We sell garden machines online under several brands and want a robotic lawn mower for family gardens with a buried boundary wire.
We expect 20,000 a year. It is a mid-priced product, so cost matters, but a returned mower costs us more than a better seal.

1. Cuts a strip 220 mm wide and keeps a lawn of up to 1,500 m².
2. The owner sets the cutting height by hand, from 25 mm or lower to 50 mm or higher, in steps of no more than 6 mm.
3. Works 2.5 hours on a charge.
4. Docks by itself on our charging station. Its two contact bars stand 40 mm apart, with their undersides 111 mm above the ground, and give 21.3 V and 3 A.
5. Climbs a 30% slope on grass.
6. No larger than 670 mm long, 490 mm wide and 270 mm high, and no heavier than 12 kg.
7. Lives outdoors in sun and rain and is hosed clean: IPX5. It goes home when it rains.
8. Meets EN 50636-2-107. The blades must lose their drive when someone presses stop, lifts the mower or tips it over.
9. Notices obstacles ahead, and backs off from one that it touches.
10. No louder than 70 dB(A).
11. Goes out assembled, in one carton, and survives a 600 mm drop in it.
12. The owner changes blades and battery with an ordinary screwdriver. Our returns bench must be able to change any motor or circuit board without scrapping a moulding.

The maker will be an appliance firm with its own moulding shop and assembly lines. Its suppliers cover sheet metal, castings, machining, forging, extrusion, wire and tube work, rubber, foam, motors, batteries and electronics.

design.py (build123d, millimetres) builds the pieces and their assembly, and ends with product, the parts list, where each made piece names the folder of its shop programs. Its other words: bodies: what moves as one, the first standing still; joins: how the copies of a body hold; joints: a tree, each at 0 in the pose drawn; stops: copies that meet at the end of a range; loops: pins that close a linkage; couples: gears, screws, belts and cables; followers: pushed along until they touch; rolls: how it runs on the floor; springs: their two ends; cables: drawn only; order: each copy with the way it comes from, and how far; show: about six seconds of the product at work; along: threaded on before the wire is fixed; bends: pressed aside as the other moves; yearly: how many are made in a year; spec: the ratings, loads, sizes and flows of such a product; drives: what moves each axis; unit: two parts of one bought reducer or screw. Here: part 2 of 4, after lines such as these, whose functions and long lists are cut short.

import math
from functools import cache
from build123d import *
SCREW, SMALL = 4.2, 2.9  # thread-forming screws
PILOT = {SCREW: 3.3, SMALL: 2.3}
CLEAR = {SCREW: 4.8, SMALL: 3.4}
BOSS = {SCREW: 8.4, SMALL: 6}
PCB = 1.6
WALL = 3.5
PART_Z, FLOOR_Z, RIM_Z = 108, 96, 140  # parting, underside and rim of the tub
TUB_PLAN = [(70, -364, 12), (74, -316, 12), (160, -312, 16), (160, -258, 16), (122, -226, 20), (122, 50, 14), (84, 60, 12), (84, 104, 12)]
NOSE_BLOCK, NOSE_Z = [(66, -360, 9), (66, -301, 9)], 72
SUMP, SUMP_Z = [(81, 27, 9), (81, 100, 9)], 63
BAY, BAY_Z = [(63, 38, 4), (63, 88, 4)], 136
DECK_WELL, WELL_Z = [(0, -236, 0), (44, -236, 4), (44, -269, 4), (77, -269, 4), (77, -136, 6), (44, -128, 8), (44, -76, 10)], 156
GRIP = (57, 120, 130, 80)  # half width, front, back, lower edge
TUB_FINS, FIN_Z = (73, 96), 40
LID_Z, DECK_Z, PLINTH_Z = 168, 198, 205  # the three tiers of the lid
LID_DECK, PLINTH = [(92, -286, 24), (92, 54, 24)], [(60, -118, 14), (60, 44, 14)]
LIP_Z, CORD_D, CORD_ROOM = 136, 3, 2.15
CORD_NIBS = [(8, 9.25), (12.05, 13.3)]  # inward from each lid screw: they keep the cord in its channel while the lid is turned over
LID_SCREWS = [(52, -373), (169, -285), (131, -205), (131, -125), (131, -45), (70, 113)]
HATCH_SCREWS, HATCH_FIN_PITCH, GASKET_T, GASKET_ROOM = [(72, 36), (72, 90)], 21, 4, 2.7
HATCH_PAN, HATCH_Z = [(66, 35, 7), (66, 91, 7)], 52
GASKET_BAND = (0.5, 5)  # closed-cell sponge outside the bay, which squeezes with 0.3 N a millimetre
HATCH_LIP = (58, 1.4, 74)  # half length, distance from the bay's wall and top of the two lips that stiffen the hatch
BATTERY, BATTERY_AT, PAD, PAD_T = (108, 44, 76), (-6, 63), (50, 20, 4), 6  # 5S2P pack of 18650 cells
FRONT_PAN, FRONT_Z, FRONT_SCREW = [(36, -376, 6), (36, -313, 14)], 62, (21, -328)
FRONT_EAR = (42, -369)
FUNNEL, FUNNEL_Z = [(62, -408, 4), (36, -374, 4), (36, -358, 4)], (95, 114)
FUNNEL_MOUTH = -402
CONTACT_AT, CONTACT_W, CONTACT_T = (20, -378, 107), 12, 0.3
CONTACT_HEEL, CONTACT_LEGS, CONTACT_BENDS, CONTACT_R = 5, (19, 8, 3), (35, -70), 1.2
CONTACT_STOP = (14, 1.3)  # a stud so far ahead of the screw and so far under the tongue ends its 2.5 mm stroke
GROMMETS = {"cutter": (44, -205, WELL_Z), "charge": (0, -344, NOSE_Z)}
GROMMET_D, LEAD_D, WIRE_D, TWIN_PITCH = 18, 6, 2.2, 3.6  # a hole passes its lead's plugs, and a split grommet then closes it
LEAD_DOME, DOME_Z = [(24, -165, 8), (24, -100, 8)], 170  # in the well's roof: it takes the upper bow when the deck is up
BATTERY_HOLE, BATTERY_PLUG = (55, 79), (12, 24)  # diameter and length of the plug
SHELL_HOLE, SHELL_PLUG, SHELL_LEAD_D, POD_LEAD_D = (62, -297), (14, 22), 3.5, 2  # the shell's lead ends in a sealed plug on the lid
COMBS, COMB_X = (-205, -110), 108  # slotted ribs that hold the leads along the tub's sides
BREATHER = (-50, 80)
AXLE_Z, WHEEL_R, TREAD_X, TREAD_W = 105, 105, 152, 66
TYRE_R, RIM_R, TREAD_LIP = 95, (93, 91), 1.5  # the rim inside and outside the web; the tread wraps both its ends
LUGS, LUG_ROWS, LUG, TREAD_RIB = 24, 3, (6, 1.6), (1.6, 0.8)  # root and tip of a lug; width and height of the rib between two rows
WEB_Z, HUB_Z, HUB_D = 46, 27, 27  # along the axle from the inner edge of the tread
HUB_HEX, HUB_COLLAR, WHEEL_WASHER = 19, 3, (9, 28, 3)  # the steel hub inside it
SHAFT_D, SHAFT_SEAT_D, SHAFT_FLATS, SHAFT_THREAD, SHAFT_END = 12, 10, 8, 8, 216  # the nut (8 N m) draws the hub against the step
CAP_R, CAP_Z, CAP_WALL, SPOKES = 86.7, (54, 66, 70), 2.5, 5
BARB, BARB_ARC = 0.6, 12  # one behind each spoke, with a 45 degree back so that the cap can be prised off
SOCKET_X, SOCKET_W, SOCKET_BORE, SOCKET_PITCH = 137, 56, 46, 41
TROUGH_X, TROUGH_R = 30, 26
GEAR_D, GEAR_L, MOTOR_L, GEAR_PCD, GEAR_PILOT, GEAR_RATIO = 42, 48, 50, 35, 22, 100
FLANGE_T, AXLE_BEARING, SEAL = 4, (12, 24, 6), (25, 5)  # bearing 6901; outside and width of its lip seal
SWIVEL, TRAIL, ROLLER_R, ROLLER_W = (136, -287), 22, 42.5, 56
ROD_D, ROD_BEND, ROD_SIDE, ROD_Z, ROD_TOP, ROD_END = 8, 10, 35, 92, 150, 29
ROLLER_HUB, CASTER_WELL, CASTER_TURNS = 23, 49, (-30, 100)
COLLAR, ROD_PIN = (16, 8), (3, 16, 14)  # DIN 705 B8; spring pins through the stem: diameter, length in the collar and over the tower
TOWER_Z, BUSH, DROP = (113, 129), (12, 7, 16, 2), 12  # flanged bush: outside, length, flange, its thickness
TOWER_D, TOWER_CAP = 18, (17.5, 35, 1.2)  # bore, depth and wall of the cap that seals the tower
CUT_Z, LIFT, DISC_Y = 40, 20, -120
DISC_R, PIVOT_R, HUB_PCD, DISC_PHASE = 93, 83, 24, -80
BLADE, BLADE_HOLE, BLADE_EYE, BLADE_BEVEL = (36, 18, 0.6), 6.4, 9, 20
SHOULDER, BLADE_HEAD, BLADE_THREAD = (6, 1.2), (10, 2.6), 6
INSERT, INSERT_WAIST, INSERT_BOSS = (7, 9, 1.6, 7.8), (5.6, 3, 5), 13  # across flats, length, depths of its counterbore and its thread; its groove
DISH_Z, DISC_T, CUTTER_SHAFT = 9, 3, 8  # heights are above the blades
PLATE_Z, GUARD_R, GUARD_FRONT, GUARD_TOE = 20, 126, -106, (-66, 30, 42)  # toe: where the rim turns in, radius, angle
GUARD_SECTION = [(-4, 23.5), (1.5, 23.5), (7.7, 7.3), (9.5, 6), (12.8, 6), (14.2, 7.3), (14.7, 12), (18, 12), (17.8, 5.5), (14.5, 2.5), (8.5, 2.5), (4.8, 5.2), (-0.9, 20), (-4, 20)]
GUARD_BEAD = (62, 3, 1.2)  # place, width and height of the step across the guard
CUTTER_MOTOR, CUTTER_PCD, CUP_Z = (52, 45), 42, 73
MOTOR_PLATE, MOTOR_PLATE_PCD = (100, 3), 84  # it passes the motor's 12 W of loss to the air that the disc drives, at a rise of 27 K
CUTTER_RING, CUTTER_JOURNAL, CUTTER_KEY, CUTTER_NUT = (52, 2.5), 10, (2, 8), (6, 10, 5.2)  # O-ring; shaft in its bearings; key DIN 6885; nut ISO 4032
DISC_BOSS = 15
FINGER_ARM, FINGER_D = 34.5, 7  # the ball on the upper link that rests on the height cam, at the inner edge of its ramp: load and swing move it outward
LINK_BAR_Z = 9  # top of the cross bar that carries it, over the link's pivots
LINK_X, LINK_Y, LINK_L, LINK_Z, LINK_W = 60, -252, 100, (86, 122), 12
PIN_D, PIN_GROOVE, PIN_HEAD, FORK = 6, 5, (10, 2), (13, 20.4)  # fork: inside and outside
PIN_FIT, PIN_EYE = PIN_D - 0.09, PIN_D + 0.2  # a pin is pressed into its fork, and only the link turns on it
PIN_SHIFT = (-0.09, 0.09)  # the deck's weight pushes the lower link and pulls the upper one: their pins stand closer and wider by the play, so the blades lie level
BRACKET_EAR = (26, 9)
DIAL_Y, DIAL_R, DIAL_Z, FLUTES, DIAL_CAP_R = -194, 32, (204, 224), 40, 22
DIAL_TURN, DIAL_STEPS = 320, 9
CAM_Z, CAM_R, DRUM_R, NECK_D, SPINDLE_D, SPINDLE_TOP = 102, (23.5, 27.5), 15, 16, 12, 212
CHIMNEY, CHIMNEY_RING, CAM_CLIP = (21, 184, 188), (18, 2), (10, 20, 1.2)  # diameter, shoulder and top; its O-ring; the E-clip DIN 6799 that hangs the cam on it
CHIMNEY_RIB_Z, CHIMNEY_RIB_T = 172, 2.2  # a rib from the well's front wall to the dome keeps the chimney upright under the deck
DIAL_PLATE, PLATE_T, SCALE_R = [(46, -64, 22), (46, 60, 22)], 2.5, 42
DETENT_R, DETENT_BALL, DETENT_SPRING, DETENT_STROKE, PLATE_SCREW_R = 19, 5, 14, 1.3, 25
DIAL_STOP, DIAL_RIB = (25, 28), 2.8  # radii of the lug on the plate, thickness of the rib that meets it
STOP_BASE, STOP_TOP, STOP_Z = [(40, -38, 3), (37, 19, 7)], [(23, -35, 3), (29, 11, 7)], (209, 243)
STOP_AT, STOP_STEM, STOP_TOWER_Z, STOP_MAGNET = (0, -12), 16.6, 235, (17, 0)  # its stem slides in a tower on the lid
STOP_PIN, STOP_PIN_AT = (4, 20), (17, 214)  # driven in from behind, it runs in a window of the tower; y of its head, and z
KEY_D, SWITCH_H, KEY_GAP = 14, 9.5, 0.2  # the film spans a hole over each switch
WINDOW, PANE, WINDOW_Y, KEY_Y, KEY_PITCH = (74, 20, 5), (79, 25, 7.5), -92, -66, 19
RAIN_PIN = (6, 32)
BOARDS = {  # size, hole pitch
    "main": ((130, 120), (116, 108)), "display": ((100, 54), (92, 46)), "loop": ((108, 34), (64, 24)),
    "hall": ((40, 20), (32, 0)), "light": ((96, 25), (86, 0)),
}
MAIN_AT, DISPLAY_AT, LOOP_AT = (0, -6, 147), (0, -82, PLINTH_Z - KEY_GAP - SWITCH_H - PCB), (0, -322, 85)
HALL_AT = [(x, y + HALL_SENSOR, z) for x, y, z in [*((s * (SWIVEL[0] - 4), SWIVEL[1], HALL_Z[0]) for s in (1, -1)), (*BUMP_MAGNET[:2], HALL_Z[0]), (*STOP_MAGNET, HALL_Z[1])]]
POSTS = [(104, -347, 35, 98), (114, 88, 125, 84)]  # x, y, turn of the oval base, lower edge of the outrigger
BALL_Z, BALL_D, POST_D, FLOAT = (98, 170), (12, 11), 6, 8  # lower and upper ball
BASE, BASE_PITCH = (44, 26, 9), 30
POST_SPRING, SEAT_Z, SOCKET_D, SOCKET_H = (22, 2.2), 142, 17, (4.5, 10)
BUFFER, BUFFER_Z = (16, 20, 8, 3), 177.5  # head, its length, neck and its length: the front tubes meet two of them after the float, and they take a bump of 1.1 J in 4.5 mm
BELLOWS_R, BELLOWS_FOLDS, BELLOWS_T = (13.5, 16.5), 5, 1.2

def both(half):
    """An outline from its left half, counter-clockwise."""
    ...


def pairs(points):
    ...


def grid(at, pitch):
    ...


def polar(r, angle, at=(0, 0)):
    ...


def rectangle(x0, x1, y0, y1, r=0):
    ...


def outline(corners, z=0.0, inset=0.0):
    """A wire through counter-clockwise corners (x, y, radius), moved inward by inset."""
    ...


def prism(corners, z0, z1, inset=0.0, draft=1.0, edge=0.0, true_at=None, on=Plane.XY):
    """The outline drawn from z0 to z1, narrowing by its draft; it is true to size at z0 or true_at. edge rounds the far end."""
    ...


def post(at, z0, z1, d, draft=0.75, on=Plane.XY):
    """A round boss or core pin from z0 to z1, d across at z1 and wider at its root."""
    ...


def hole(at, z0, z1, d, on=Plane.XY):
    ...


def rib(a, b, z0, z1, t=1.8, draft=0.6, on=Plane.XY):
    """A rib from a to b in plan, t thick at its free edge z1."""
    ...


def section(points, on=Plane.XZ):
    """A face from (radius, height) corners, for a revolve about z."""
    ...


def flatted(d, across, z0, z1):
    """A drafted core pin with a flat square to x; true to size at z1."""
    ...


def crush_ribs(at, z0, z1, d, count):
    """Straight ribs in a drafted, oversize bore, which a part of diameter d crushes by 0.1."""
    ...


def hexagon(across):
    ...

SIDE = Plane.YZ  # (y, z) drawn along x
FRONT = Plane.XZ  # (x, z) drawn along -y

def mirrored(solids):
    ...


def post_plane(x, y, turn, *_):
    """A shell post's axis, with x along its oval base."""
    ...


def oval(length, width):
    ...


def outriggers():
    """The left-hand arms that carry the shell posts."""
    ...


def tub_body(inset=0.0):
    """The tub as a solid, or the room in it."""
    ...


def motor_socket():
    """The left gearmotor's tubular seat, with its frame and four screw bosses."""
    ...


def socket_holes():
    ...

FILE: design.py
def toward_wall(at, by):
    """From a lid screw, so far toward the tub's wall."""
    x, y = at
    return (x, y + math.copysign(by, -y - 100)) if abs(x) < 100 else (x - math.copysign(by, x), y)


BRACKET_SCREWS = pairs([(LINK_X + s * BRACKET_EAR[0], LINK_Y + BRACKET_EAR[1]) for s in (1, -1)])
MAIN_SCREWS, LOOP_SCREWS = grid(MAIN_AT, BOARDS["main"][1]), grid(LOOP_AT, BOARDS["loop"][1])


def battery_ribs():
    """Ribs in the bay that guide the pack, and leave room for its lead."""
    (x, y), (long, wide, _), (end, front, _), back = BATTERY_AT, BATTERY, BAY[0], BAY[1][1]
    runs = [((x + u, wall), (x + u, y + s * (wide / 2 + 0.6))) for u in (-36, 0, 36) for s, wall in ((-1, front - 1), (1, back + 1))]
    runs += [((wall, y - 7), (x + s * (long / 2 + 0.6), y - 7)) for s, wall in ((-1, -end - 1), (1, end + 1))]
    return [rib(a, b, BAY_Z + 1, BAY_Z - 40, 1.8, 0.55) for a, b in runs]


def lead_dome(foot, wall=0.0):
    """The room over the cutter's lead, or that room with its wall."""
    return prism(both(LEAD_DOME), foot, DOME_Z + wall, -wall, 3, 3 + wall, WELL_Z)


def make_tub():
    half, front, back, low = GRIP
    with BuildPart() as tub:
        add(tub_body())
        add(mirrored(outriggers() + motor_socket()))
        add([post(at, PART_Z, LIP_Z, BOSS[SCREW] + 0.6, 0.5) for at in pairs(LID_SCREWS)] + [rib(toward_wall(at, 2.5), toward_wall(at, 10.5), PART_Z, LIP_Z - 1, 2.2) for at in pairs(LID_SCREWS)])
        add(prism(rectangle(-half, half, front, back, 3), PART_Z, low, draft=0.6) - prism(rectangle(-half, half, front, back, 3), low - 1, PART_Z - WALL, 2.5, 0.6))  # grip
        add([rib((x, SUMP[1][1] - 2), (x, front + 2), PART_Z, low, 2.6) for x in (half - 3, 3 - half)])
        add([rib((x, 48), (x, 80), SUMP_Z + 1, FIN_Z, 2, 1) for x in (TUB_FINS[0], -TUB_FINS[0])])
        add(mirrored([rib((TUB_FINS[1], 47), (TUB_FINS[1], 78), PART_Z - 1, FIN_Z + 5, 1.8, 0.55), rib((SUMP[0][0] - 3, 51), (TUB_FINS[1], 51), FLOOR_Z + 2, SUMP_Z + 1)]))
        add([post(at, PART_Z, PART_Z + 11, BOSS[SMALL]) + rib((at[0], at[1] + 2), (at[0], TUB_PLAN[0][1] + 2), PART_Z, PART_Z + 10, 2.4) for at in pairs([FRONT_EAR])])
        add(tub_body(WALL), mode=Mode.SUBTRACT)
        # bosses, towers and ribs inside
        add([post(at, TOWER_Z[0] + 1, TOWER_Z[1], TOWER_D) for at in pairs([SWIVEL])])
        add(lead_dome(WELL_Z + 1, WALL))
        add([post((0, DIAL_Y), WELL_Z + 1, CHIMNEY[1], CHIMNEY[0], 0.5), post((0, DIAL_Y), CHIMNEY[1] - 1, CHIMNEY[2], CHIMNEY_RING[0] + 0.1, 0.5)])
        add(rib((0, DECK_WELL[0][1] - 2), (0, LEAD_DOME[0][1]), WELL_Z + 1, CHIMNEY_RIB_Z, CHIMNEY_RIB_T))
        add([post(at, FLOOR_Z + 1, FLOOR_Z + 15, BOSS[SCREW]) for at in BRACKET_SCREWS] + [post(at, SUMP_Z + 1, SUMP_Z + 14, BOSS[SCREW]) for at in pairs(HATCH_SCREWS)])
        add([post(at, FLOOR_Z + 1, MAIN_AT[2], 7.5, 0.5) for at in MAIN_SCREWS if at[1] < 0] + [post(at, BAY_Z + 1, MAIN_AT[2], BOSS[SMALL]) for at in MAIN_SCREWS if at[1] > 0])
        add([post(at, NOSE_Z + 1, LOOP_AT[2], BOSS[SMALL]) for at in LOOP_SCREWS] + [post(at, NOSE_Z + 1, NOSE_Z + 11.5, BOSS[SMALL]) for at in pairs([FRONT_SCREW])])
        add(mirrored([rib((x, y), (TUB_PLAN[4][0] - 2, y), FLOOR_Z + 1, FLOOR_Z + 14) for x, y in ((DECK_WELL[4][0] + 2, -205), (DECK_WELL[4][0] + 2, -160), (DECK_WELL[5][0] + 2, -110))]))
        add([prism(rectangle(-TUB_PLAN[4][0] + 2, TUB_PLAN[4][0] - 2, -46, -44), FLOOR_Z + 1, FLOOR_Z + 14, draft=0.6, true_at=FLOOR_Z + 14)])
        add([post(at[:2], PART_Z - 1, PART_Z + 4, 2 * BELLOWS_R[0] - 1.4, 11) - post(at[:2], PART_Z + 5, PART_Z, POST_SPRING[0] + 0.6) for at in pairs(POSTS)])
        add(battery_ribs() + mirrored([rib((COMB_X + s * 1.9, y), (COMB_X + s * 6, y), FLOOR_Z + 13, FLOOR_Z + 24, 1.5) for y in COMBS for s in (1, -1)]))
        # holes
        cuts = mirrored(socket_holes()) + [post(at, TOWER_Z[1] + 1, TOWER_Z[0] - 1, BUSH[0] + 0.2, 0.55).cut(*crush_ribs(at, *TOWER_Z, BUSH[0], 8)) for at in pairs([SWIVEL])]
        bearings = [(NECK_D / 2 + 0.35, WELL_Z - 1), (NECK_D / 2 + 0.2, WELL_Z + 15), (SPINDLE_D / 2 + 0.5, WELL_Z + 18), (SPINDLE_D / 2 + 0.3, CHIMNEY[2] + 1)]
        cuts += [Pos(0, DIAL_Y) * Solid.revolve(section([(0, WELL_Z - 1), *bearings, (0, CHIMNEY[2] + 1)]), 360, Axis.Z), hole(BATTERY_HOLE, BAY_Z - 1, BAY_Z + 5, BATTERY_PLUG[0])]
        cuts += [hole(at, PART_Z - 1, PART_Z + 8.5, PILOT[SMALL]) for at in pairs([FRONT_EAR])]
        cuts += [hole(at, z - 1, z + WALL + 1, GROMMET_D) for *at, z in GROMMETS.values()] + [lead_dome(WELL_Z - 1)]
        cuts += [hole(at, LIP_Z + 1, LIP_Z - 12, PILOT[SCREW]) for at in pairs(LID_SCREWS)] + [post(at, PART_Z - 1, LIP_Z - 14.5, 4.4) for at in pairs(LID_SCREWS)]
        cuts += [hole(at, FLOOR_Z - 1, FLOOR_Z + 12.5, PILOT[SCREW]) for at in BRACKET_SCREWS] + [hole(at, SUMP_Z - 1, SUMP_Z + 11.5, PILOT[SCREW]) for at in pairs(HATCH_SCREWS)]
        cuts += [hole(at, MAIN_AT[2] + 1, MAIN_AT[2] - 8.8, PILOT[SMALL]) for at in MAIN_SCREWS] + [post(at, FLOOR_Z - 1, MAIN_AT[2] - 11, 3.6, 0.5) for at in MAIN_SCREWS if at[1] < 0]
        cuts += [hole(at, LOOP_AT[2] + 1, LOOP_AT[2] - 9.5, PILOT[SMALL]) for at in LOOP_SCREWS] + [hole(at, NOSE_Z - 1, NOSE_Z + 9, PILOT[SMALL]) for at in pairs([FRONT_SCREW])]
        for spot in pairs(POSTS):
            at = post_plane(*spot)
            cuts += [at.location * Pos(0, 0, BALL_Z[0]) * Solid.make_sphere(BALL_D[0] / 2 + 0.12), post((0, 0), PART_Z + 1, BALL_Z[0], POST_D + 2, 6, at)]
            cuts += [hole((u, 0), BALL_Z[0] - 1, BALL_Z[0] + 8.3, PILOT[SMALL], at) for u in (BASE_PITCH / 2, -BASE_PITCH / 2)]
        add(cuts, mode=Mode.SUBTRACT)
    return tub.part


def lid_body(inset=0.0):
    """The lid as a solid, or the room in it."""
    i, foot = inset, LIP_Z - bool(inset)
    tiers = [prism(both(TUB_PLAN), foot, LID_Z - i, 3.4 + i, 1.5, 5 - i, LIP_Z), prism(both(LID_DECK), LID_Z - 8, DECK_Z - i, i + 4, 3, 5 - i), prism(both(PLINTH), DECK_Z - 6, PLINTH_Z - i, i, 10, 5 - i)]
    return tiers[0].fuse(*tiers[1:])


def hall_screws(at):
    """The Hall boards lie across the mower, their plugs to the rear."""
    return grid(at, BOARDS["hall"][1])


KEYS = [((k - 1.5) * KEY_PITCH, KEY_Y) for k in range(4)]
PLATE_SCREWS = [(s * PLATE_SCREW_R, DIAL_Y) for s in (1, -1)]
DETENT_AT = (0, DIAL_Y + DETENT_R)
DETENT_Z = DECK_Z + PLATE_T  # centre of the detent ball
STOP_STROKE = STOP_Z[0] - PLINTH_Z
BUFFERS = pairs([(POSTS[0][0], POSTS[0][1] + SOCKET_D / 2 + 2.45 + FLOAT + BUFFER[1])])  # the back of each head


def stop_window():
    """The slot in the tower's rear wall: it drains the tower, and its top is the button's upper stop."""
    half = STOP_PIN[0] / 2 + 0.15
    slot = [(-half, PLINTH_Z), (half, PLINTH_Z), (half, STOP_PIN_AT[1] + STOP_PIN[0] / 2, half - 0.1), (-half, STOP_PIN_AT[1] + STOP_PIN[0] / 2, half - 0.1)]
    return prism(slot, -STOP_AT[1] - 6, -120, draft=0, on=FRONT)


def buffer_bracket(x, y):
    """A wall on two gussets, with a slot that takes a buffer's neck from above.."""
    _, _, neck, t = BUFFER
    top, r = BUFFER_Z + 10, neck / 2
    gussets = [rib((u, y + 1), (u, y + 22), LID_Z - 3, top, 2) & prism([(y, LID_Z - 3), (y + 22, LID_Z - 3), (y + 22, LID_Z + 1), (y + t, top - 1), (y, top - 1)], -150, 150, draft=0, on=SIDE) for u in (x - 9, x + 9)]
    slot = prism([(x - r, BUFFER_Z - r, r - 0.1), (x + r, BUFFER_Z - r, r - 0.1), (x + r + 0.3, top + 1), (x - r - 0.3, top + 1)], 2 - y, -y - t - 2, draft=0, on=FRONT)
    return [prism(rectangle(x - 12, x + 12, y, y + t, 1), LID_Z - 3, top, draft=0.55, true_at=BUFFER_Z) - slot, *gussets]


def make_lid():
    plan, under = both(TUB_PLAN), DECK_Z - WALL
    with BuildPart() as lid:
        add(lid_body())
        add(prism(plan, LIP_Z, RIM_Z + CORD_ROOM + 2.7, -2.4))  # channel for the cord seal
        add([post(at, LIP_Z, LIP_Z + WALL, 11) for at in pairs(LID_SCREWS)] + [rib(at, toward_wall(at, 8), LIP_Z, LIP_Z + WALL, 10) for at in pairs(LID_SCREWS)])
        add(post(STOP_AT, PLINTH_Z - 1, STOP_TOWER_Z, STOP_STEM + 4.8, 0.6) - [post(STOP_AT, STOP_TOWER_Z + 1, PLINTH_Z, STOP_STEM + 0.3, 0.6), stop_window()])
        add(mirrored(buffer_bracket(*BUFFERS[0])))
        add([lid_body(WALL), prism(plan, LIP_Z - 1, RIM_Z + CORD_ROOM, -0.3, 0.6) - prism(plan, RIM_Z + 5, LIP_Z - 2, 3.6, 0.6)], mode=Mode.SUBTRACT)
        add([rib(toward_wall(at, a), toward_wall(at, b), RIM_Z + CORD_ROOM + 1, RIM_Z + 0.3, 3) for at in pairs(LID_SCREWS) for a, b in CORD_NIBS])
        # bosses under the roof
        studs = [(at, PLINTH_Z, DISPLAY_AT[2] + PCB) for at in grid(DISPLAY_AT, BOARDS["display"][1])]
        studs += [(at, LID_Z if z < LID_Z else PLINTH_Z, z + PCB) for *spot, z in HALL_AT for at in hall_screws(spot)]
        add([post(at, roof - 2, z, BOSS[SMALL]) for at, roof, z in studs] + [post(at, under + 1, under - 7.5, BOSS[SMALL]) for at in PLATE_SCREWS])
        add([post((0, DIAL_Y), under + 1, CHIMNEY[1] - 4, CHIMNEY[0] + 4.4, 0.5), post(DETENT_AT, under + 1, DETENT_Z - DETENT_BALL / 2 - DETENT_SPRING - 2, DETENT_BALL + 4)])
        add([post(at, PLINTH_Z - 2, PLINTH_Z - 8, 6.5) for at in pairs([RAIN_PIN])])
        add(mirrored([rib((LID_DECK[0][0] - 5, y), (TUB_PLAN[4][0] - 6, y), LID_Z - 2, LID_Z - 7.5) for y in range(-220, 40, 35)]) + [rib((7 - LID_DECK[0][0], y), (LID_DECK[0][0] - 7, y), under + 1, under - 7) for y in (-260, -228, -145)])
        cuts = [hole(at, z - 1, roof - 1.2, PILOT[SMALL]) for at, roof, z in studs] + [hole(at, DECK_Z + 1, under - 5.5, PILOT[SMALL]) for at in PLATE_SCREWS]
        cuts += [hole(at, LIP_Z - 1, LIP_Z + 4, CLEAR[SCREW]) for at in pairs(LID_SCREWS)]
        r, mouth = CHIMNEY[0] / 2, CHIMNEY[1] - 4  # the sleeve slides over the chimney and its O-ring
        cuts += [Pos(0, DIAL_Y) * Solid.revolve(section([(0, mouth), (r + 1, mouth), (r + 0.22, mouth + 1.6), (r + 0.1, under), (0, under)]), 360, Axis.Z)]
        cuts += [hole((0, DIAL_Y), under - 1, DECK_Z + 1, SPINDLE_D + 1), hole(DETENT_AT, DECK_Z + 1, DETENT_Z - DETENT_BALL / 2 - DETENT_SPRING, DETENT_BALL + 0.3)]
        cuts += [post(at, PLINTH_Z + 1, PLINTH_Z - 4, KEY_D) for at in KEYS] + [hole(at, PLINTH_Z - 9, PLINTH_Z + 1, 3.1) for at in pairs([RAIN_PIN])]
        window = rectangle(-WINDOW[0] / 2, WINDOW[0] / 2, WINDOW_Y - WINDOW[1] / 2, WINDOW_Y + WINDOW[1] / 2, WINDOW[2])
        cuts += [prism(window, PLINTH_Z - 4, PLINTH_Z, draft=0), prism(window, PLINTH_Z - 1, PLINTH_Z + 1, -2.7, 0)]
        cuts += [hole(SHELL_HOLE, LID_Z - 4, LID_Z + 1, SHELL_PLUG[0]), hole(BREATHER, LID_Z - 4, LID_Z + 1, 5)]
        add(cuts, mode=Mode.SUBTRACT)
    return lid.part


def hatch_plan():
    return both([(SUMP[0][0] - 1.5, SUMP[0][1] + 1.5, 7), (SUMP[1][0] - 1.5, SUMP[1][1] - 1.5, 7)])


def fin_slots():
    return [prism(rectangle(x - 2, x + 12, 45, 83, 1.5) if x > 0 else rectangle(x - 12, x + 2, 45, 83, 1.5), 30, 70, draft=0) for x in (TUB_FINS[0], -TUB_FINS[0])]


def make_battery_hatch():
    top = SUMP_Z - GASKET_ROOM
    with BuildPart() as hatch:
        add(prism(hatch_plan(), top, top - WALL) - fin_slots())
        add(prism(both(HATCH_PAN), top - 1, HATCH_Z, draft=8, edge=3))
        add([prism(rectangle(x - 1.6, x + 1.6, 52, 86, 1.2), HATCH_Z + 1, FIN_Z - 2, draft=2) & prism([(50, 56), (60, 36), (86, 36), (88, 56)], -80, 80, draft=0, on=SIDE) for x in ((k - 2.5) * HATCH_FIN_PITCH for k in range(6))])
        add(prism(both(HATCH_PAN), top + 1, HATCH_Z + WALL, WALL, 8, true_at=top - 1), mode=Mode.SUBTRACT)
        half, inside, high = HATCH_LIP
        add([rib((-half, y), (half, y), HATCH_Z + 1, high, 1.7, 0.55) for y in (BAY[0][1] + inside, BAY[1][1] - inside)])
        add([post(at, top - 1, SUMP_Z, 7.5) for at in pairs(HATCH_SCREWS)])  # stops that set the gasket's squeeze
        add([hole(at, HATCH_Z, SUMP_Z + 1, CLEAR[SCREW]) for at in pairs(HATCH_SCREWS)], mode=Mode.SUBTRACT)
    return hatch.part


def make_hatch_gasket():
    with BuildPart() as gasket:
        with BuildSketch():
            add(Face(outline(both(BAY), inset=-GASKET_BAND[1])))
            add(Face(outline(both(BAY), inset=-GASKET_BAND[0])), mode=Mode.SUBTRACT)
        extrude(amount=GASKET_T)
    return gasket.part


def make_battery_pad():
    with BuildPart() as pad:
        with BuildSketch():
            RectangleRounded(*PAD)
        extrude(amount=PAD_T)
    return pad.part


def front_body(inset=0.0):
    i = inset
    riser = [(FRONT_PAN[0][0], FRONT_PAN[0][1], 6), (FRONT_PAN[0][0], FRONT_PAN[1][1], 14)]
    return prism(both(riser), FUNNEL_Z[0] + 5, FRONT_Z + i, i, edge=4 - i) + prism(both(FUNNEL), FUNNEL_Z[1] + i, FUNNEL_Z[0] + i, i - 0.8)


def front_trim():
    """The room that the tub takes, and the funnel's mouth."""
    wall_y = TUB_PLAN[0][1] - 0.5
    return [prism([(wall_y - 0.6, 130), (wall_y, FLOOR_Z - 2), (NOSE_BLOCK[0][1] - 0.9, FLOOR_Z - 4), (NOSE_BLOCK[0][1] - 0.5, NOSE_Z), (-300, NOSE_Z), (-300, 130)], -90, 90, draft=0, on=SIDE),
            prism(rectangle(-90, 90, -420, FUNNEL_MOUTH), 130, 80, draft=-1, true_at=FUNNEL_Z[0])]


def front_ear(z0, z1):
    x, y = FRONT_EAR
    return prism(rectangle(FUNNEL[1][0], x + 4.5, y - 4, y + 4, 1), z0, z1, draft=0)

def make_front_cover():
    x, y, z = CONTACT_AT
    with BuildPart() as cover:
        add([front_body(), *mirrored([front_ear(PART_Z - 2.5, PART_Z)])])
        add([front_body(2.5), *front_trim()], mode=Mode.SUBTRACT)
        add([post(at, FRONT_Z + 1, NOSE_Z, 10.5) for at in pairs([FRONT_SCREW])] + [post(at, FUNNEL_Z[0] + 1, z, 7.5) for at in pairs([(x, y)])])
        add([post(at, FUNNEL_Z[0] + 1, z - CONTACT_STOP[1], 3) for at in pairs([(x, y - CONTACT_STOP[0])])])
        add([post(at, FRONT_Z - 1, NOSE_Z - 2.5, 6.6) for at in pairs([FRONT_SCREW])], mode=Mode.SUBTRACT)
        add([hole(at, FRONT_Z, PART_Z + 1, CLEAR[SMALL]) for at in pairs([FRONT_SCREW, FRONT_EAR])] + [hole(at, z + 1, z - 9.6, PILOT[SMALL]) for at in pairs([(x, y)])], mode=Mode.SUBTRACT)
    return cover.part


def make_charge_contact():
    """A spring tongue: a foot under the screw, a ramp, and a tip turned down as the lead-in.."""
    with BuildPart() as contact:
        with BuildSketch(SIDE) as side:
            at, heading = Vector(CONTACT_HEEL, CONTACT_T / 2), 180
            with BuildLine():
                for leg, bend in zip(CONTACT_LEGS, (*CONTACT_BENDS, 0)):
                    at = Line(at, at + Vector(*polar(leg, heading))) @ 1
                    if bend:
                        at, heading = JernArc(at, polar(1, heading), CONTACT_R + CONTACT_T / 2, -bend) @ 1, heading - bend
            trace(line_width=CONTACT_T)
        extrude(amount=CONTACT_W / 2, both=True)
        with Locations((0, 0, CONTACT_T)):
            Hole(CLEAR[SMALL] / 2, 2)
    return contact.part


# ---------------------------------------------------------------- shell posts
def make_post_base():
    length, width, height = BASE
    with BuildPart() as base:
        add(prism(oval(length, width), 0, -height) - prism(oval(length, width), -height - 1, -2.2, 2.2))
        add(post((0, 0), -1, -height, BALL_D[0] + 4))
        add([rib((0, s * 6), (0, s * (width / 2 - 1)), -1, -height + 1, 1.5) for s in (1, -1)])
        Sphere(BALL_D[0] / 2 + 0.12, mode=Mode.SUBTRACT)
        add([post((0, 0), -height - 1, 0, 5), *(hole((u, 0), 1, -4, CLEAR[SMALL]) for u in (BASE_PITCH / 2, -BASE_PITCH / 2))], mode=Mode.SUBTRACT)
    return base.part


POST_L = BALL_Z[1] - BALL_Z[0]
POST_GROOVE = (SEAT_Z + 1.5 - BALL_Z[0], 0.75, PIN_GROOVE)  # height, width and diameter for an E-clip DIN 6799 5
POST_FLATS, POST_TIP = (5, 4.6), 2.4  # the balls end this far past their centres, and the stud in the upper one


def make_post():
    with BuildPart() as stick:  # a ball stud
        with BuildSketch(Plane.XZ):
            Circle(BALL_D[0] / 2)
            Polygon((0, 0), (POST_D / 2, 0), (POST_D / 2, POST_L + POST_TIP - 0.5), (POST_D / 2 - 0.5, POST_L + POST_TIP), (0, POST_L + POST_TIP), align=None)
            with Locations((0, -POST_FLATS[0])):
                Rectangle(20, 2 * POST_L, align=(Align.MIN, Align.MIN), mode=Mode.INTERSECT)
            with Locations((POST_GROOVE[2] / 2, POST_GROOVE[0])):
                Rectangle(2, POST_GROOVE[1], align=(Align.MIN, Align.MIN), mode=Mode.SUBTRACT)
        revolve(axis=Axis.Z)
    return stick.part


def make_post_ball():
    bore, foot = POST_D / 2 - 0.04, -3.8
    with BuildPart() as ball:  # pressed on the stud's knurled tip
        with BuildSketch(Plane.XZ):
            Polygon((bore + 0.3, foot), (8, foot), (8, POST_FLATS[1]), (0, POST_FLATS[1]), (0, POST_TIP), (bore, POST_TIP), (bore, foot + 0.5), align=None)
            Circle(BALL_D[1] / 2, mode=Mode.INTERSECT)
        revolve(axis=Axis.Z)
    return ball.part


def make_spring_seat():
    inner = POST_SPRING[0] / 2 - POST_SPRING[1] - 0.2
    with BuildPart() as seat:
        bore = POST_D / 2 + 0.1
        revolve(section([(bore, -1), (inner - 2, -1), (inner - 1.9, -4), (inner - 0.1, -4), (inner, 0), (POST_SPRING[0] / 2, 0), (POST_SPRING[0] / 2, 1.5), (bore, 1.5)]), Axis.Z)
    return seat.part


def bellows_outline():
    (small, large), top, t = BELLOWS_R, SEAT_Z + 5 - PART_Z, BELLOWS_T
    folds = [(large if k % 2 else small, 5 + (top - 6) * k / (2 * BELLOWS_FOLDS)) for k in range(2 * BELLOWS_FOLDS + 1)]
    outer = [(small + 1, 1), (small + 1, 4), *folds[1:], (POST_D / 2 + t, top + 5), (POST_D / 2 + t, top + 8)]
    return outer, [(small + 1 - t, 1), (small + 1 - t, 4.3), *((r - 1.4 * t, z) for r, z in folds[1:-1]), (small - 1.4 * t, top - 1.7), (POST_D / 2 - 0.25, top + 4), (POST_D / 2 - 0.25, top + 8)]


def make_bellows():
    outer, inner = bellows_outline()
    with BuildPart() as bellows:
        revolve(section(outer + inner[::-1]), Axis.Z)
    return bellows.part


SOCKET_R, SOCKET_LIP, SOCKET_TOP = SOCKET_D / 2 - 0.1, 0.7, 2  # flange, undercut under the ball, wall under the screw


def make_post_socket():
    """Its lip stands free in the shell's tube, spreads over the ball, and lets it go at about 150 N.."""
    (low, high), ball = SOCKET_H, BALL_D[1] / 2
    lip, outer, seat = ball - SOCKET_LIP, ball + 1.8, high - SOCKET_TOP
    with BuildPart() as socket:
        with BuildSketch(Plane.XZ):
            Polygon((ball + 0.3, -low), (outer - 0.1, -low), (outer, seat), (SOCKET_R, seat), (SOCKET_R, high), (CLEAR[SMALL] / 2, high), (CLEAR[SMALL] / 2, seat), (3.4, seat), (3.5, 0), (lip, -2), (lip, -3), align=None)
            Circle(ball + 0.02, mode=Mode.SUBTRACT)
        revolve(axis=Axis.Z)
    return socket.part


# ---------------------------------------------------------------- wheels and drives; z runs outward along the axle
RIM_KEYS, KEY_W, CAP_SEAT = 12, 3, CAP_R + 0.7  # keys on the rim that the tread is moulded round
RIM = [(RIM_R[0] - 3, TREAD_LIP), (RIM_R[0] - 0.5, TREAD_LIP), (RIM_R[0], WEB_Z + 3), (RIM_R[1], WEB_Z + 3), (RIM_R[1] - 0.2, TREAD_W - TREAD_LIP), (CAP_SEAT + 0.2, TREAD_W - TREAD_LIP)]


def rim_keys():
    return [Rot(0, 0, 360 * k / RIM_KEYS) * prism(rectangle(RIM_R[1] - 1, RIM_R[0] - 0.2, -KEY_W / 2, KEY_W / 2), WEB_Z + 2, TREAD_W - 4, draft=0.55) for k in range(RIM_KEYS)]


def make_wheel_core():
    seat, inner = CAP_SEAT, RIM_R[0] - 3.5
    with BuildPart() as core:
        bead = [(seat, 60), (seat - 0.55, 58.8), (seat - 0.55, 57.2), (seat, 56.65), (seat - 0.1, WEB_Z + 3)]
        web = [(SHAFT_D / 2, WEB_Z + 3), (SHAFT_D / 2, HUB_Z), (HUB_D / 2, HUB_Z), (HUB_D / 2 + 0.3, WEB_Z), (inner, WEB_Z)]
        revolve(section(RIM + bead + web), Axis.Z)
        with PolarLocations(0, 10):  # spokes, and stops for the cap
            add([rib((HUB_D / 2 - 1, 0), (inner + 1, 0), WEB_Z + 1, HUB_Z + 1, 1.9, 0.55), rib((seat - 4, 0), (seat + 1, 0), WEB_Z + 2, CAP_Z[0], 1.9)])
        add(rim_keys())
        add(prism(hexagon(HUB_HEX + 0.1), HUB_Z, WEB_Z + 3, draft=0.55, true_at=WEB_Z + 3), mode=Mode.SUBTRACT)
    return core.part


def hub_bore(z0, z1):
    return hole((0, 0), z0, z1, SHAFT_SEAT_D + 0.06) & prism(rectangle(-SHAFT_FLATS / 2 - 0.03, SHAFT_FLATS / 2 + 0.03, -SHAFT_D, SHAFT_D), z0, z1, draft=0)


def hub_hexagon(z0, z1):
    return prism([(*corner, 1) for corner in hexagon(HUB_HEX)], z0, z1, draft=0)


def make_wheel_hub():
    """It passes the torque from the shaft's flats to a hexagon in the wheel, and takes the nut's force off the plastic.."""
    with BuildPart() as hub:
        add([hole((0, 0), HUB_Z - HUB_COLLAR, HUB_Z, HUB_D), hub_hexagon(HUB_Z, WEB_Z + 3)])
        add(hub_bore(HUB_Z - HUB_COLLAR, WEB_Z + 3), mode=Mode.SUBTRACT)
    return hub.part


def make_tread():
    """Moulded over the wheel's core in one piece: three rows of lugs, the middle one staggered, with a rib between each two."""
    row, (root, tip), (rib_w, rib_h) = TREAD_W / LUG_ROWS, LUG, TREAD_RIB
    ribs = [corner for z in (row, 2 * row) for corner in ((TYRE_R, z - rib_w / 2 - 0.2), (TYRE_R + rib_h, z - rib_w / 2), (TYRE_R + rib_h, z + rib_w / 2), (TYRE_R, z + rib_w / 2 + 0.2))]
    with BuildPart() as tread:
        revolve(section([(RIM[0][0], 0), (TYRE_R, 0), *ribs, (TYRE_R, TREAD_W), (RIM[-1][0], TREAD_W), *RIM[::-1]]), Axis.Z)
        for k in range(LUG_ROWS):
            ends = [(TYRE_R - 1, root, 0), (WHEEL_R, tip, 0.5)]
            lug = Solid.make_loft([SIDE.location * outline(rectangle(-w / 2, w / 2, k * row + fall * (k > 0), (k + 1) * row - fall * (k < LUG_ROWS - 1)), r) for r, w, fall in ends], ruled=True)
            with PolarLocations(0, LUGS, 180 / LUGS * (k % 2)):
                add(lug)
        add(rim_keys(), mode=Mode.SUBTRACT)
    return tread.part


def cap_body(inset=0.0):
    """The wheel cap as a solid, or the room behind it: five pockets between tapering spokes, each with a raised panel."""
    i, (foot, rim, crown) = inset, CAP_Z
    skirt = [(CAP_R - 0.1, foot), (CAP_R, foot + 1.3)] if not i else [(CAP_R - i, foot - 1)]
    body = Solid.revolve(section([(0, skirt[0][1]), *skirt, (CAP_R - i - 0.2, rim - i), (CAP_R - 4 - i / 2, rim - i), (CAP_R - 5 - i / 2, rim - 1 - i), (CAP_R - 8 - i, rim - 1 - i), (24, crown - 0.6 - i), (18.5, crown - 0.6 - i), (18, crown - i), (0, crown - i)]), 360, Axis.Z)
    sector = [(24, -4.5, 2), (*polar(120, -35.5), 0), (140, 0, 0), (*polar(120, 35.5), 0), (24, 4.5, 2)]
    panel = [(41, -6, 2), (*polar(120, -30), 0), (150, 0, 0), (*polar(120, 30), 0), (41, 6, 2)]
    floor = foot + 3 - i
    pocket = prism(sector, crown + 1, floor, -i * 0.8, 16, true_at=rim) & post((0, 0), crown + 2, floor - 1, 2 * (CAP_R - 12.5 + i * 0.9), 12)
    pocket -= prism(panel, floor - 1, floor + 3, i * 0.8, 20)
    if not i:  # a facet on each side of a spoke, which fades toward the rim
        pocket += prism(sector, crown + 1, rim + 0.4, 0.3, 45, true_at=rim + 0.4)
    return body.cut(*(Rot(0, 0, 360 * (k + 0.5) / SPOKES) * pocket for k in range(SPOKES)))


def make_wheel_cap():
    with BuildPart() as cap:
        add(cap_body())
        add(cap_body(CAP_WALL), mode=Mode.SUBTRACT)
        foot = CAP_Z[0]
        barb = section([(CAP_R - 1, foot), (CAP_R - 0.1, foot), (CAP_R + BARB, foot + 1.3), (CAP_R + BARB, foot + 2.7), (CAP_R - 0.4, foot + 3.1 + BARB), (CAP_R - 1, foot + 3.1 + BARB)])
        with PolarLocations(0, SPOKES, -BARB_ARC / 2):
            add(Solid.revolve(barb, BARB_ARC, Axis.Z))
    return cap.part


GEAR_SCREWS = [polar(GEAR_PCD / 2, 90 * k) for k in range(4)]
SCREW_RING = (3.5, 1)
FLANGE_SCREWS = grid((0, 0), (SOCKET_PITCH,) * 2)


def make_drive_flange():
    bore, outside, width = AXLE_BEARING
    half, top = SOCKET_W / 2, FLANGE_T + width + SEAL[1] + 0.5
    with BuildPart() as flange:
        add(prism(rectangle(-half, half, -half, half, 6), 0, FLANGE_T))
        add([post((0, 0), FLANGE_T - 1, top, outside + 4.8, 0.6), post((0, 0), 1, -7, SOCKET_BORE - 0.4, 0.6)])
        add([rib(polar(13.5, a), polar(24, a), FLANGE_T - 1, FLANGE_T + 6) for a in (45, 135, 225, 315)])
        add([post((0, 0), -8, 0, GEAR_D + 0.2, 0.5), post((0, 0), top, 0, GEAR_PILOT + 0.08), post((0, 0), top, FLANGE_T, outside + 0.4, 0.55)], mode=Mode.SUBTRACT)
        add(crush_ribs((0, 0), FLANGE_T, FLANGE_T + width, outside, 6))
        add([hole(at, -1, SCREW_RING[1] * 0.75, SCREW_RING[0] + 2.4) for at in GEAR_SCREWS], mode=Mode.SUBTRACT)  # seats for the O-rings round the screws
        revolve(section([(0, FLANGE_T + width), (SEAL[0] / 2 - 0.12, FLANGE_T + width), (SEAL[0] / 2 - 0.05, top - 0.5), (SEAL[0] / 2 + 0.3, top), (0, top)]), Axis.Z, mode=Mode.SUBTRACT)
        add(hole((0, 0), -0.001, 1.5, SOCKET_BORE + 5.4) - hole((0, 0), -1, 2, SOCKET_BORE - 0.2), mode=Mode.SUBTRACT)  # groove for an O-ring 46 x 2
        add([hole(at, -1, 5, 3.4) for at in GEAR_SCREWS] + [hole(at, -1, 5, CLEAR[SCREW]) for at in FLANGE_SCREWS], mode=Mode.SUBTRACT)
    return flange.part


# ---------------------------------------------------------------- casters
ROD_SLANT = math.degrees(math.atan2(TRAIL, ROD_SIDE))
COLLAR_Z = TOWER_Z[0] - BUSH[3] - COLLAR[1]
ROD_HOLES = (COLLAR_Z + COLLAR[1] / 2, TOWER_Z[1] + BUSH[3] + DROP + ROD_PIN[0] / 2)  # the two pins that set the caster's drop


def make_caster_stem():
    corners = [(0, 0, ROD_TOP), (0, 0, ROD_Z), (ROD_SIDE, TRAIL, ROD_Z), (ROD_SIDE, TRAIL, ROLLER_R), (-ROD_END, TRAIL, ROLLER_R)]
    with BuildPart() as stem:
        with BuildLine():
            FilletPolyline(*corners, radius=ROD_BEND)
        with BuildSketch(Plane.XY.offset(ROD_TOP)):
            Circle(ROD_D / 2)
        sweep()
        add([Rot(0, 0, ROD_SLANT) * hole((0, z), -ROD_D, ROD_D, ROD_PIN[0], SIDE) for z in ROD_HOLES], mode=Mode.SUBTRACT)
    return stem.part


def make_roller_half():
    """Half of the barrel, its open side at z = 0."""
    r, w, bore, t = ROLLER_R, ROLLER_W / 2, ROD_D / 2 + 0.15, 3.2
    with BuildPart() as half:
        with BuildSketch(Plane.XZ):
            with BuildLine():
                Polyline((r - 15, w), (15, w), (12, ROLLER_HUB), (bore, ROLLER_HUB), (bore + 0.25, 0), (bore + t, 0), (bore + t + 0.3, ROLLER_HUB - t), (13.6, ROLLER_HUB - t), (16.6, w - t), (r - 15, w - t))
                ThreePointArc((r - 15, w - t), (r - 8.3, w - 5.6), (r - 4.8, w - 12))
                Polyline((r - 4.8, w - 12), (r - t - 0.2, 8), (r - t, 0), (r, 0), (r - 0.2, 8.3), (r - 1.7, w - 11.3))
                ThreePointArc((r - 1.7, w - 11.3), (r - 6.3, w - 3.2), (r - 15, w))
            make_face()
        revolve(axis=Axis.Z)
        # a tongue round one half of the rim is welded into the other piece's rebate
        add(Rot(0, 0, 5) * Solid.revolve(section([(r - t, 0), (r - t + 0.1, -1.5), (r - t + 1.3, -1.5), (r - t + 1.5, 0)]), 170, Axis.Z))
        add(Rot(0, 0, 184) * Solid.revolve(section([(r - t - 0.1, 0), (r - t - 0.1, 1.6), (r - t + 1.35, 1.6), (r - t + 1.55, 0)]), 172, Axis.Z), mode=Mode.SUBTRACT)
        with PolarLocations(0, 6):
            add(rib((bore + t - 1, 0), (r - 2.5, 0), w - 2, 2, 1.6, 0.5) & Solid.revolve(section([(0, 0), (r - 1.5, 0), (r - 3, w - 12), (r - 7.3, w - 4.4), (r - 15, w - 1.5), (16, w - 1.5), (13, ROLLER_HUB - 1.5), (0, ROLLER_HUB - 1.5)]), 360, Axis.Z))
    return half.part


# ---------------------------------------------------------------- cutting deck; its origin is the middle of the blades' plane
PLATE_FIXINGS = [polar(MOTOR_PLATE_PCD / 2, 45 + 90 * k) for k in range(4)]
CUTTER_SCREWS = [polar(CUTTER_PCD / 2, 45 + 90 * k) for k in range(4)]
HUB_SCREWS = [polar(HUB_PCD / 2, 80 + 120 * k) for k in range(3)]
PIVOTS = [polar(PIVOT_R, 120 * k) for k in range(3)]
DECK_PINS = [(LINK_Y + LINK_L - DISC_Y + shift, z - CUT_Z) for z, shift in zip(LINK_Z, PIN_SHIFT)]
CUP_R, CUP_LEAD = CUTTER_MOTOR[0] / 2 + 0.2, (-10, 11)


def fork(y, z0, z1, back, true_at):
    """A channel for a link's eye at y, open on the side away from back."""
    inside, outside = FORK[0] / 2, FORK[1] / 2
    solid = prism(rectangle(-outside, outside, *sorted((y - back * 8, y + back * 12)), 1), z0, z1, draft=0.5, true_at=true_at)
    return solid - prism(rectangle(-inside, inside, *sorted((y - back * 14, y + back * 9))), z1 + math.copysign(1, z1 - z0), z0, draft=0.5, true_at=true_at)


def guard_windows():
    return mirrored([prism(rectangle(TROUGH_X - 3, 105, -DISC_Y - TROUGH_R, 150, 5), PLATE_Z - 4.5, PLATE_Z + 5, draft=0)])


def guard_pin_holes():
    return [hole(at, LINK_X - 14, 200, PIN_FIT, SIDE) for at in DECK_PINS]


def make_guard():
    r, top = GUARD_R, PLATE_Z + WALL
    with BuildPart() as guard:
        with BuildSketch(Plane.XY.offset(PLATE_Z)):
            Circle(r - 2)
            Rectangle(2 * r, r, align=(Align.CENTER, Align.MAX), mode=Mode.SUBTRACT)
            Polygon(*both([(88, GUARD_FRONT), (110, -92), (r - 2, -70), (r - 2, 0)]), align=None)
        extrude(amount=WALL)
        profile = section([(r + u, z) for u, z in GUARD_SECTION])
        revolve(profile, Axis.Z, 180)
        front, radius, angle = GUARD_TOE
        toe = Solid.revolve(Pos(0, front, 0) * profile, angle, Axis((r - radius, front, 0), (0, 0, -1)))
        add(mirrored([Solid.extrude(profile, (0, front, 0)), toe]))
        add(guard_windows(), mode=Mode.SUBTRACT)
        y, width, height = GUARD_BEAD
        reach = math.sqrt(r * r - y * y)
        add(prism(rectangle(-reach, reach, y - width / 2, y + width / 2), PLATE_Z + 1, PLATE_Z - height, draft=25, true_at=PLATE_Z))
        # motor cup, recess for the motor's plate, link towers and ribs
        roof = top + WALL
        add([post((0, 0), top - 1, CUP_Z + WALL, 2 * CUP_R + 6.4, 0.5), post((0, 0), top - 1, roof, MOTOR_PLATE[0] + 7, 5)])
        add([post(at, roof - 1, top + 13, BOSS[SCREW]) for at in PLATE_FIXINGS])
        y, z = DECK_PINS[1]
        add([Pos(s * LINK_X, 0, 0) * fork(y, top - 1, z + 7, 1, (DECK_PINS[0][1] + z) / 2) for s in (1, -1)])
        add([rib(polar(CUP_R + 2, a), polar(120, a), top - 1, top + 7) for a in (0, 180, 45, 135)])
        add(mirrored([rib(polar(CUP_R + 2, -25), (LINK_X - 6, y + 10.5), top - 1, top + 20, 2)]))
        bore, cord = CUTTER_RING  # the O-ring seals the cup's mouth round the motor
        cuts = [post((0, 0), top - 1, CUP_Z, 2 * CUP_R, 0.5), post((0, 0), top - 1, top + 1.4 * cord, bore + 1.6 * cord, 0.5), post((0, 0), PLATE_Z - 1, top, MOTOR_PLATE[0] + 0.6, 1)]
        cuts += [hole(at, top - 1, top + 11, PILOT[SCREW]) for at in PLATE_FIXINGS] + [hole(CUP_LEAD, CUP_Z - 1, CUP_Z + 4, GROMMET_D)]
        add(cuts + mirrored(guard_pin_holes()), mode=Mode.SUBTRACT)
    return guard.part


MOTOR_PLATE_HOLES = [(22.2, [(0, 0)]), (3.4, CUTTER_SCREWS), (CLEAR[SCREW], PLATE_FIXINGS)]


def make_motor_plate():
    """The cutter motor stands on it with thermal paste between them.."""
    with BuildPart() as plate:
        with BuildSketch():
            Circle(MOTOR_PLATE[0] / 2)
            for d, places in MOTOR_PLATE_HOLES:
                with Locations(places):
                    Circle(d / 2, mode=Mode.SUBTRACT)
        extrude(amount=MOTOR_PLATE[1])
    return plate.part


HUB_PILOT, HUB_FLANGE, HUB_BOSS, HUB_Z_DECK = 12, 34, 16, (10, DISH_Z + DISC_T, 18, 21)  # pilot's end, flange from and to, top of the boss


KEYWAY = 5  # from the axis


def make_disc_hub():
    tip, low, high, top = HUB_Z_DECK
    with BuildPart() as hub:
        bore = CUTTER_SHAFT / 2  # keyed to the motor's shaft, and drawn against its shoulder by a nut
        revolve(section([(bore, tip), (HUB_PILOT / 2 - 0.5, tip), (HUB_PILOT / 2, tip + 0.5), (HUB_PILOT / 2, low), (HUB_FLANGE / 2, low), (HUB_FLANGE / 2, high), (HUB_BOSS / 2, high), (HUB_BOSS / 2, top), (bore + 0.4, top), (bore, top - 0.4)]), Axis.Z)
        with Locations([(*at, high) for at in HUB_SCREWS]):
            Hole(2)
        add(prism(rectangle(0, KEYWAY, -CUTTER_KEY[0] / 2, CUTTER_KEY[0] / 2), tip, top, draft=0), mode=Mode.SUBTRACT)
    return hub.part


PAD_Z = SHOULDER[1]
DISC_RIBS = [[(3, 10), (0, 21), (-6, 32)], [(-5, 10), (-7, 20), (-12, 29)]]


def insert_body():
    """The outside of a blade insert: a hexagon that can't turn in the disc, with a groove that can't pull out."""
    (flats, long, _, _), (waist, low, high) = INSERT, INSERT_WAIST
    return prism(hexagon(flats), 0, long, draft=0) - (hole((0, 0), low, high, 2 * flats) - hole((0, 0), low, high, waist))


def make_disc():
    r = DISC_R
    bore = HUB_PILOT / 2 + 0.05
    boss = [(bore, DISH_Z + DISC_T), (bore, HUB_Z_DECK[0]), (bore - 0.08, PAD_Z + 2.2), (0, PAD_Z + 2.2), (0, PAD_Z), (DISC_BOSS / 2 - 0.7, PAD_Z), (DISC_BOSS / 2, PAD_Z + 0.7)]  # closed over the hub's nut
    under = [(DISC_BOSS / 2 + 0.2, DISH_Z), (28, DISH_Z), (66, 3), (r - 2, 3), (r, 5), (r - 0.1, 9)]
    with BuildPart() as disc:
        revolve(section(boss + under + [(r - 2.4, 9), (r - 2.6, 3 + DISC_T), (66.2, 3 + DISC_T), (28.2, DISH_Z + DISC_T)]), Axis.Z)
        revolve(section([(26, DISH_Z + 1), (28, DISH_Z + 1), (27.8, PLATE_Z - 1.5), (26.2, PLATE_Z - 1.5)]), Axis.Z)  # a collar that keeps grass off the shaft
        add([post(at, 4, PAD_Z, INSERT_BOSS, 10) for at in PIVOTS] + [post(at, 5, PAD_Z + INSERT[1] + 2, INSERT_BOSS) for at in PIVOTS])
        with BuildSketch(Plane.XY.offset(3.5)):  # curved ribs that keep grass off the blade screws
            with PolarLocations(PIVOT_R, 3):
                for s in (1, -1):
                    for crest in DISC_RIBS:
                        add(Face(Wire([Edge.make_three_point_arc(*((x + bulge * (k == 1), s * y) for k, (x, y) in enumerate(crest))) for bulge in (1, -1)])))
        extrude(amount=-2)
        add([Pos(*at, PAD_Z) * insert_body() for at in PIVOTS] + [hole(at, DISH_Z - 1, DISH_Z + 4, 4.5) for at in HUB_SCREWS], mode=Mode.SUBTRACT)
    return disc.part


def make_blade():
    length, width, t = BLADE
    run = t / math.tan(math.radians(BLADE_BEVEL))
    with BuildPart() as blade:
        with BuildSketch(Plane.YZ.offset(-BLADE_EYE)):
            Polygon((-width / 2, 0), (width / 2, 0), (width / 2 - run, t), (run - width / 2, t), align=None)
        extrude(amount=length)
        with Locations((0, 0, t), (length - 2 * BLADE_EYE, 0, t)):
            Hole(BLADE_HOLE / 2)
    return blade.part


BLADE_RECESS, BLADE_BLANK = (5, 1.2, 1.8), 3.55  # span, width and depth of the cross; the shank before its M4 thread is rolled


def blade_recess():
    arm, half = BLADE_RECESS[0] / 2, BLADE_RECESS[1] / 2
    return [p for c, s in ((1, 0), (0, 1), (-1, 0), (0, -1)) for u, v in ((arm, -half), (arm, half), (half, half)) for p in [(u * c - v * s, u * s + v * c)]]


def make_blade_screw():
    (head, high), (shoulder, long) = BLADE_HEAD, SHOULDER
    with BuildPart() as screw:
        revolve(section([(0, -high), (head / 2 - 1.2, -high), (head / 2, 1.2 - high), (head / 2, 0), (shoulder / 2, 0), (shoulder / 2, long), (BLADE_BLANK / 2, long), (BLADE_BLANK / 2, long + 0.7), (2, long + 0.7), (2, long + BLADE_THREAD), (0, long + BLADE_THREAD)]), Axis.Z)
        with BuildSketch(Plane.XY.offset(-high)):
            Polygon(*blade_recess(), align=None)
        extrude(amount=BLADE_RECESS[2], mode=Mode.SUBTRACT)
    return screw.part


def link_pin_holes():
    return [hole((y, 0), LINK_X - LINK_W / 2 - 1, 150, PIN_EYE, SIDE) for y in (0, LINK_L)]


def make_link():
    """An H-shaped frame of H section, its front pivots on the x axis, with a ball finger on its cross bar.."""
    x0, x1, bar = LINK_X - LINK_W / 2, LINK_X + LINK_W / 2, (19.5, 28)
    frame = both([(x0, bar[0], 1), (x0, 0, 0), (x1, 0, 0), (x1, LINK_L, 0), (x0, LINK_L, 0), (x0, bar[1], 2)])
    with BuildPart() as link:
        add([prism(frame, 0, z, 0.1) for z in (6, -6)])
        add(prism(rectangle(-x0 - 2, x0 + 2, *bar, 1), 0, LINK_BAR_Z, 0.1))
        add(mirrored([hole((y, 0), x0, x1, 13, SIDE) for y in (0, LINK_L)]))
        add(hole((0, 0), 1 - bar[1], -FINGER_ARM, 5, FRONT))
        add(rib((0, bar[1] - 2), (0, FINGER_ARM), 0, LINK_BAR_Z, 3.8) & prism([(20, 0), (FINGER_ARM, 0), (FINGER_ARM, 2.6), (bar[1], LINK_BAR_Z), (20, LINK_BAR_Z)], -5, 5, draft=0, on=SIDE))  # gusset
        with Locations((0, FINGER_ARM)):
            Sphere(FINGER_D / 2, rotation=(90, 0, 0))
        pockets = [rectangle(x0 + 2.6, x1 - 2.6, a, b, 1) for a, b in ((8, 36), (38, 64), (66, LINK_L - 8))] + [rectangle(1, x0 - 1, bar[0] + 2.5, bar[1] - 2.5, 1)]
        add(mirrored([prism(p, LINK_BAR_Z * s, 1.3 * s) for p in pockets for s in (1, -1)] + link_pin_holes()), mode=Mode.SUBTRACT)
    return link.part


def bracket_pin_holes():
    return [hole((-shift, z), -FORK[1] / 2 - 3, 40, PIN_FIT, SIDE) for z, shift in zip(LINK_Z, PIN_SHIFT)]


def make_hinge_bracket():
    reach, back = BRACKET_EAR
    with BuildPart() as bracket:
        add([fork(0, FLOOR_Z, z, -1, FLOOR_Z) for z in (LINK_Z[1] + 8, LINK_Z[0] - 8)])
        foot = prism(both([(15.5, -16, 2), (15.5, back - 6, 2), (reach + 6, back - 6, 5), (reach + 6, back + 6, 5), (FORK[0] / 2 + 0.5, back + 6, 1), (FORK[0] / 2 + 0.5, -10, 0)]), FLOOR_Z, FLOOR_Z - WALL, draft=0)
        add(foot)
        add(bracket_pin_holes() + [hole((s * reach, back), FLOOR_Z - 4, FLOOR_Z + 1, CLEAR[SCREW]) for s in (1, -1)], mode=Mode.SUBTRACT)
    return bracket.part


PIN_GRIP, PIN_L = FORK[1] + 0.7, 24.5


def make_link_pin():
    head, high = PIN_HEAD
    r, groove = PIN_D / 2, PIN_GROOVE / 2
    with BuildPart() as pin:  # grooved for an E-clip DIN 6799 5
        revolve(section([(0, high), (head / 2 - 0.4, high), (head / 2, high - 0.4), (head / 2, 0), (r, 0), (r, -PIN_GRIP), (groove, -PIN_GRIP), (groove, -PIN_GRIP - 0.75), (r, -PIN_GRIP - 0.75), (r, 0.5 - PIN_L), (r - 0.5, -PIN_L), (0, -PIN_L)]), Axis.Z)
    return pin.part


# ---------------------------------------------------------------- height setting; origins on the dial's axis, at floor level
CAM_LEAD = 2 * LIFT * FINGER_ARM / LINK_L / DIAL_TURN  # mm a degree
CAM_MID = LINK_Z[1] - FINGER_D / 2 / math.cos(math.atan(math.degrees(CAM_LEAD) / (DIAL_Y - LINK_Y - FINGER_ARM)))  # the ramp under the finger, as drawn
SPINDLE_FLAT, DIAL_SEAT = 10.5, SPINDLE_TOP
CAM_GROOVE = (CHIMNEY[2] - 0.1, CHIMNEY[2] + CAM_CLIP[2])


def make_height_cam():
    """A barrel cam: the upper link's finger rests on the helical top edge of its outer wall.."""
    inner, outer = CAM_R
    shoulder, sweep_to = WELL_Z - 0.4, DIAL_TURN / 2 + 9
    with BuildPart() as cam:
        revolve(section([(DRUM_R + 0.6, CAM_Z + 3), (inner, CAM_Z + 3), (inner + 0.25, CAM_MID + 8), (outer, CAM_MID + 8), (outer + 0.25, CAM_Z), (DRUM_R - 2.2, CAM_Z), (DRUM_R - 2.8, shoulder - 3), (NECK_D / 2 - 2.6, shoulder - 3),
                         (NECK_D / 2 - 2.9, shoulder + 12), (SPINDLE_D / 2 - 2.4, shoulder + 15), (SPINDLE_D / 2 - 2.7, SPINDLE_TOP - 14), (0, SPINDLE_TOP - 14), (0, SPINDLE_TOP), (SPINDLE_D / 2 - 0.5, SPINDLE_TOP), (SPINDLE_D / 2 - 0.1, SPINDLE_TOP - 0.6),
                         (SPINDLE_D / 2 + 0.1, SPINDLE_TOP - 24), (SPINDLE_D / 2 + 0.35, shoulder + 17), (NECK_D / 2, shoulder + 14), (NECK_D / 2 + 0.2, shoulder), (DRUM_R, shoulder)]), Axis.Z)
        stations = [-sweep_to - 8 + (2 * sweep_to + 8) * k / 24 for k in range(25)]
        for part in (stations[:13], stations[12:]):
            add(Solid.make_loft([Rot(0, 0, a - 90) * Wire.make_polygon([(inner - 3, 0, h), (outer + 3, 0, h), (outer + 3, a / 300, CAM_MID + 12), (inner - 3, a / 300, CAM_MID + 12)]) for a in part for h in [CAM_MID + a * CAM_LEAD]]), mode=Mode.SUBTRACT)
        add(prism(rectangle(SPINDLE_FLAT - SPINDLE_D / 2, 9, -9, 9), SPINDLE_TOP + 1, DECK_Z + 4, draft=0.55, true_at=SPINDLE_TOP), mode=Mode.SUBTRACT)
        add(hole((0, 0), *CAM_GROOVE, 2 * SPINDLE_D) - hole((0, 0), *CAM_GROOVE, CAM_CLIP[0]), mode=Mode.SUBTRACT)
        add([post((0, 0), SPINDLE_TOP + 1, SPINDLE_TOP - 11.5, PILOT[SCREW] - 0.1, 0.55)] + [hole(polar((DRUM_R + inner + 0.8) / 2, a), CAM_Z - 1, CAM_Z + 4, 5) for a in range(0, 360, 60)], mode=Mode.SUBTRACT)
    return cam.part


DIAL_WELL_R = 7.5


def make_dial():
    low, top = DIAL_Z
    r, hub, ring = DIAL_R, DECK_Z + PLATE_T + 0.5, DETENT_Z + DETENT_BALL / 2 - DETENT_STROKE
    with BuildPart() as dial:
        revolve(section([(r, low), (r - 0.4, top - 3), (r - 3, top), (DIAL_CAP_R + 0.35, top), (DIAL_CAP_R + 0.15, top - 1.5), (DIAL_WELL_R - 1.5, top - 1.5), (DIAL_WELL_R - 1.7, DIAL_SEAT + 2.5), (CLEAR[SCREW] / 2, DIAL_SEAT + 2.5),
                         (CLEAR[SCREW] / 2, DECK_Z + 4), (SPINDLE_D / 2 + 0.2, DECK_Z + 4), (SPINDLE_D / 2 + 0.4, hub), (DIAL_WELL_R + 1, hub), (DIAL_WELL_R + 1.3, top - 4), (DETENT_R - 1.4, top - 4), (DETENT_R - 1.2, ring), (DETENT_R + 1.2, ring), (DETENT_R + 1.4, top - 4),
                         (r - 3.6, top - 4), (r - 3, low)]), Axis.Z)
        add(rib((0, 0.5 - DIAL_STOP[0]), (0, 2 - r), top - 3, low, DIAL_RIB, 0.55))  # meets the lug on the plate
        add(flatted(SPINDLE_D - 0.05, SPINDLE_FLAT + 0.05, DECK_Z + 3, DIAL_SEAT), mode=Mode.SUBTRACT)
        with PolarLocations(0, DIAL_STEPS, 90):  # detent notches
            apex = DETENT_Z + DETENT_BALL / 2 * math.sqrt(2)
            add(prism([(-3, apex - 3), (3, apex - 3), (0, apex)], DETENT_R - 2, DETENT_R + 2, draft=0, on=SIDE), mode=Mode.SUBTRACT)
        with PolarLocations(r + 0.9, FLUTES, 180 / FLUTES):
            add(post((0, 0), top + 1, low - 1, 3.4, 1.2), mode=Mode.SUBTRACT)
    return dial.part


def make_dial_cap():
    with BuildPart() as cap:  # its soft spigot plugs the well over the dial's screw
        revolve(section([(0, 1.5), (DIAL_CAP_R - 0.3, 1.5), (DIAL_CAP_R, 1.2), (DIAL_CAP_R, 0), (DIAL_WELL_R - 1.25, 0), (DIAL_WELL_R - 1.3, -3.2), (DIAL_WELL_R - 1.8, -4), (DIAL_WELL_R - 2.9, -4), (DIAL_WELL_R - 3, 0), (0, 0)]), Axis.Z)
    return cap.part
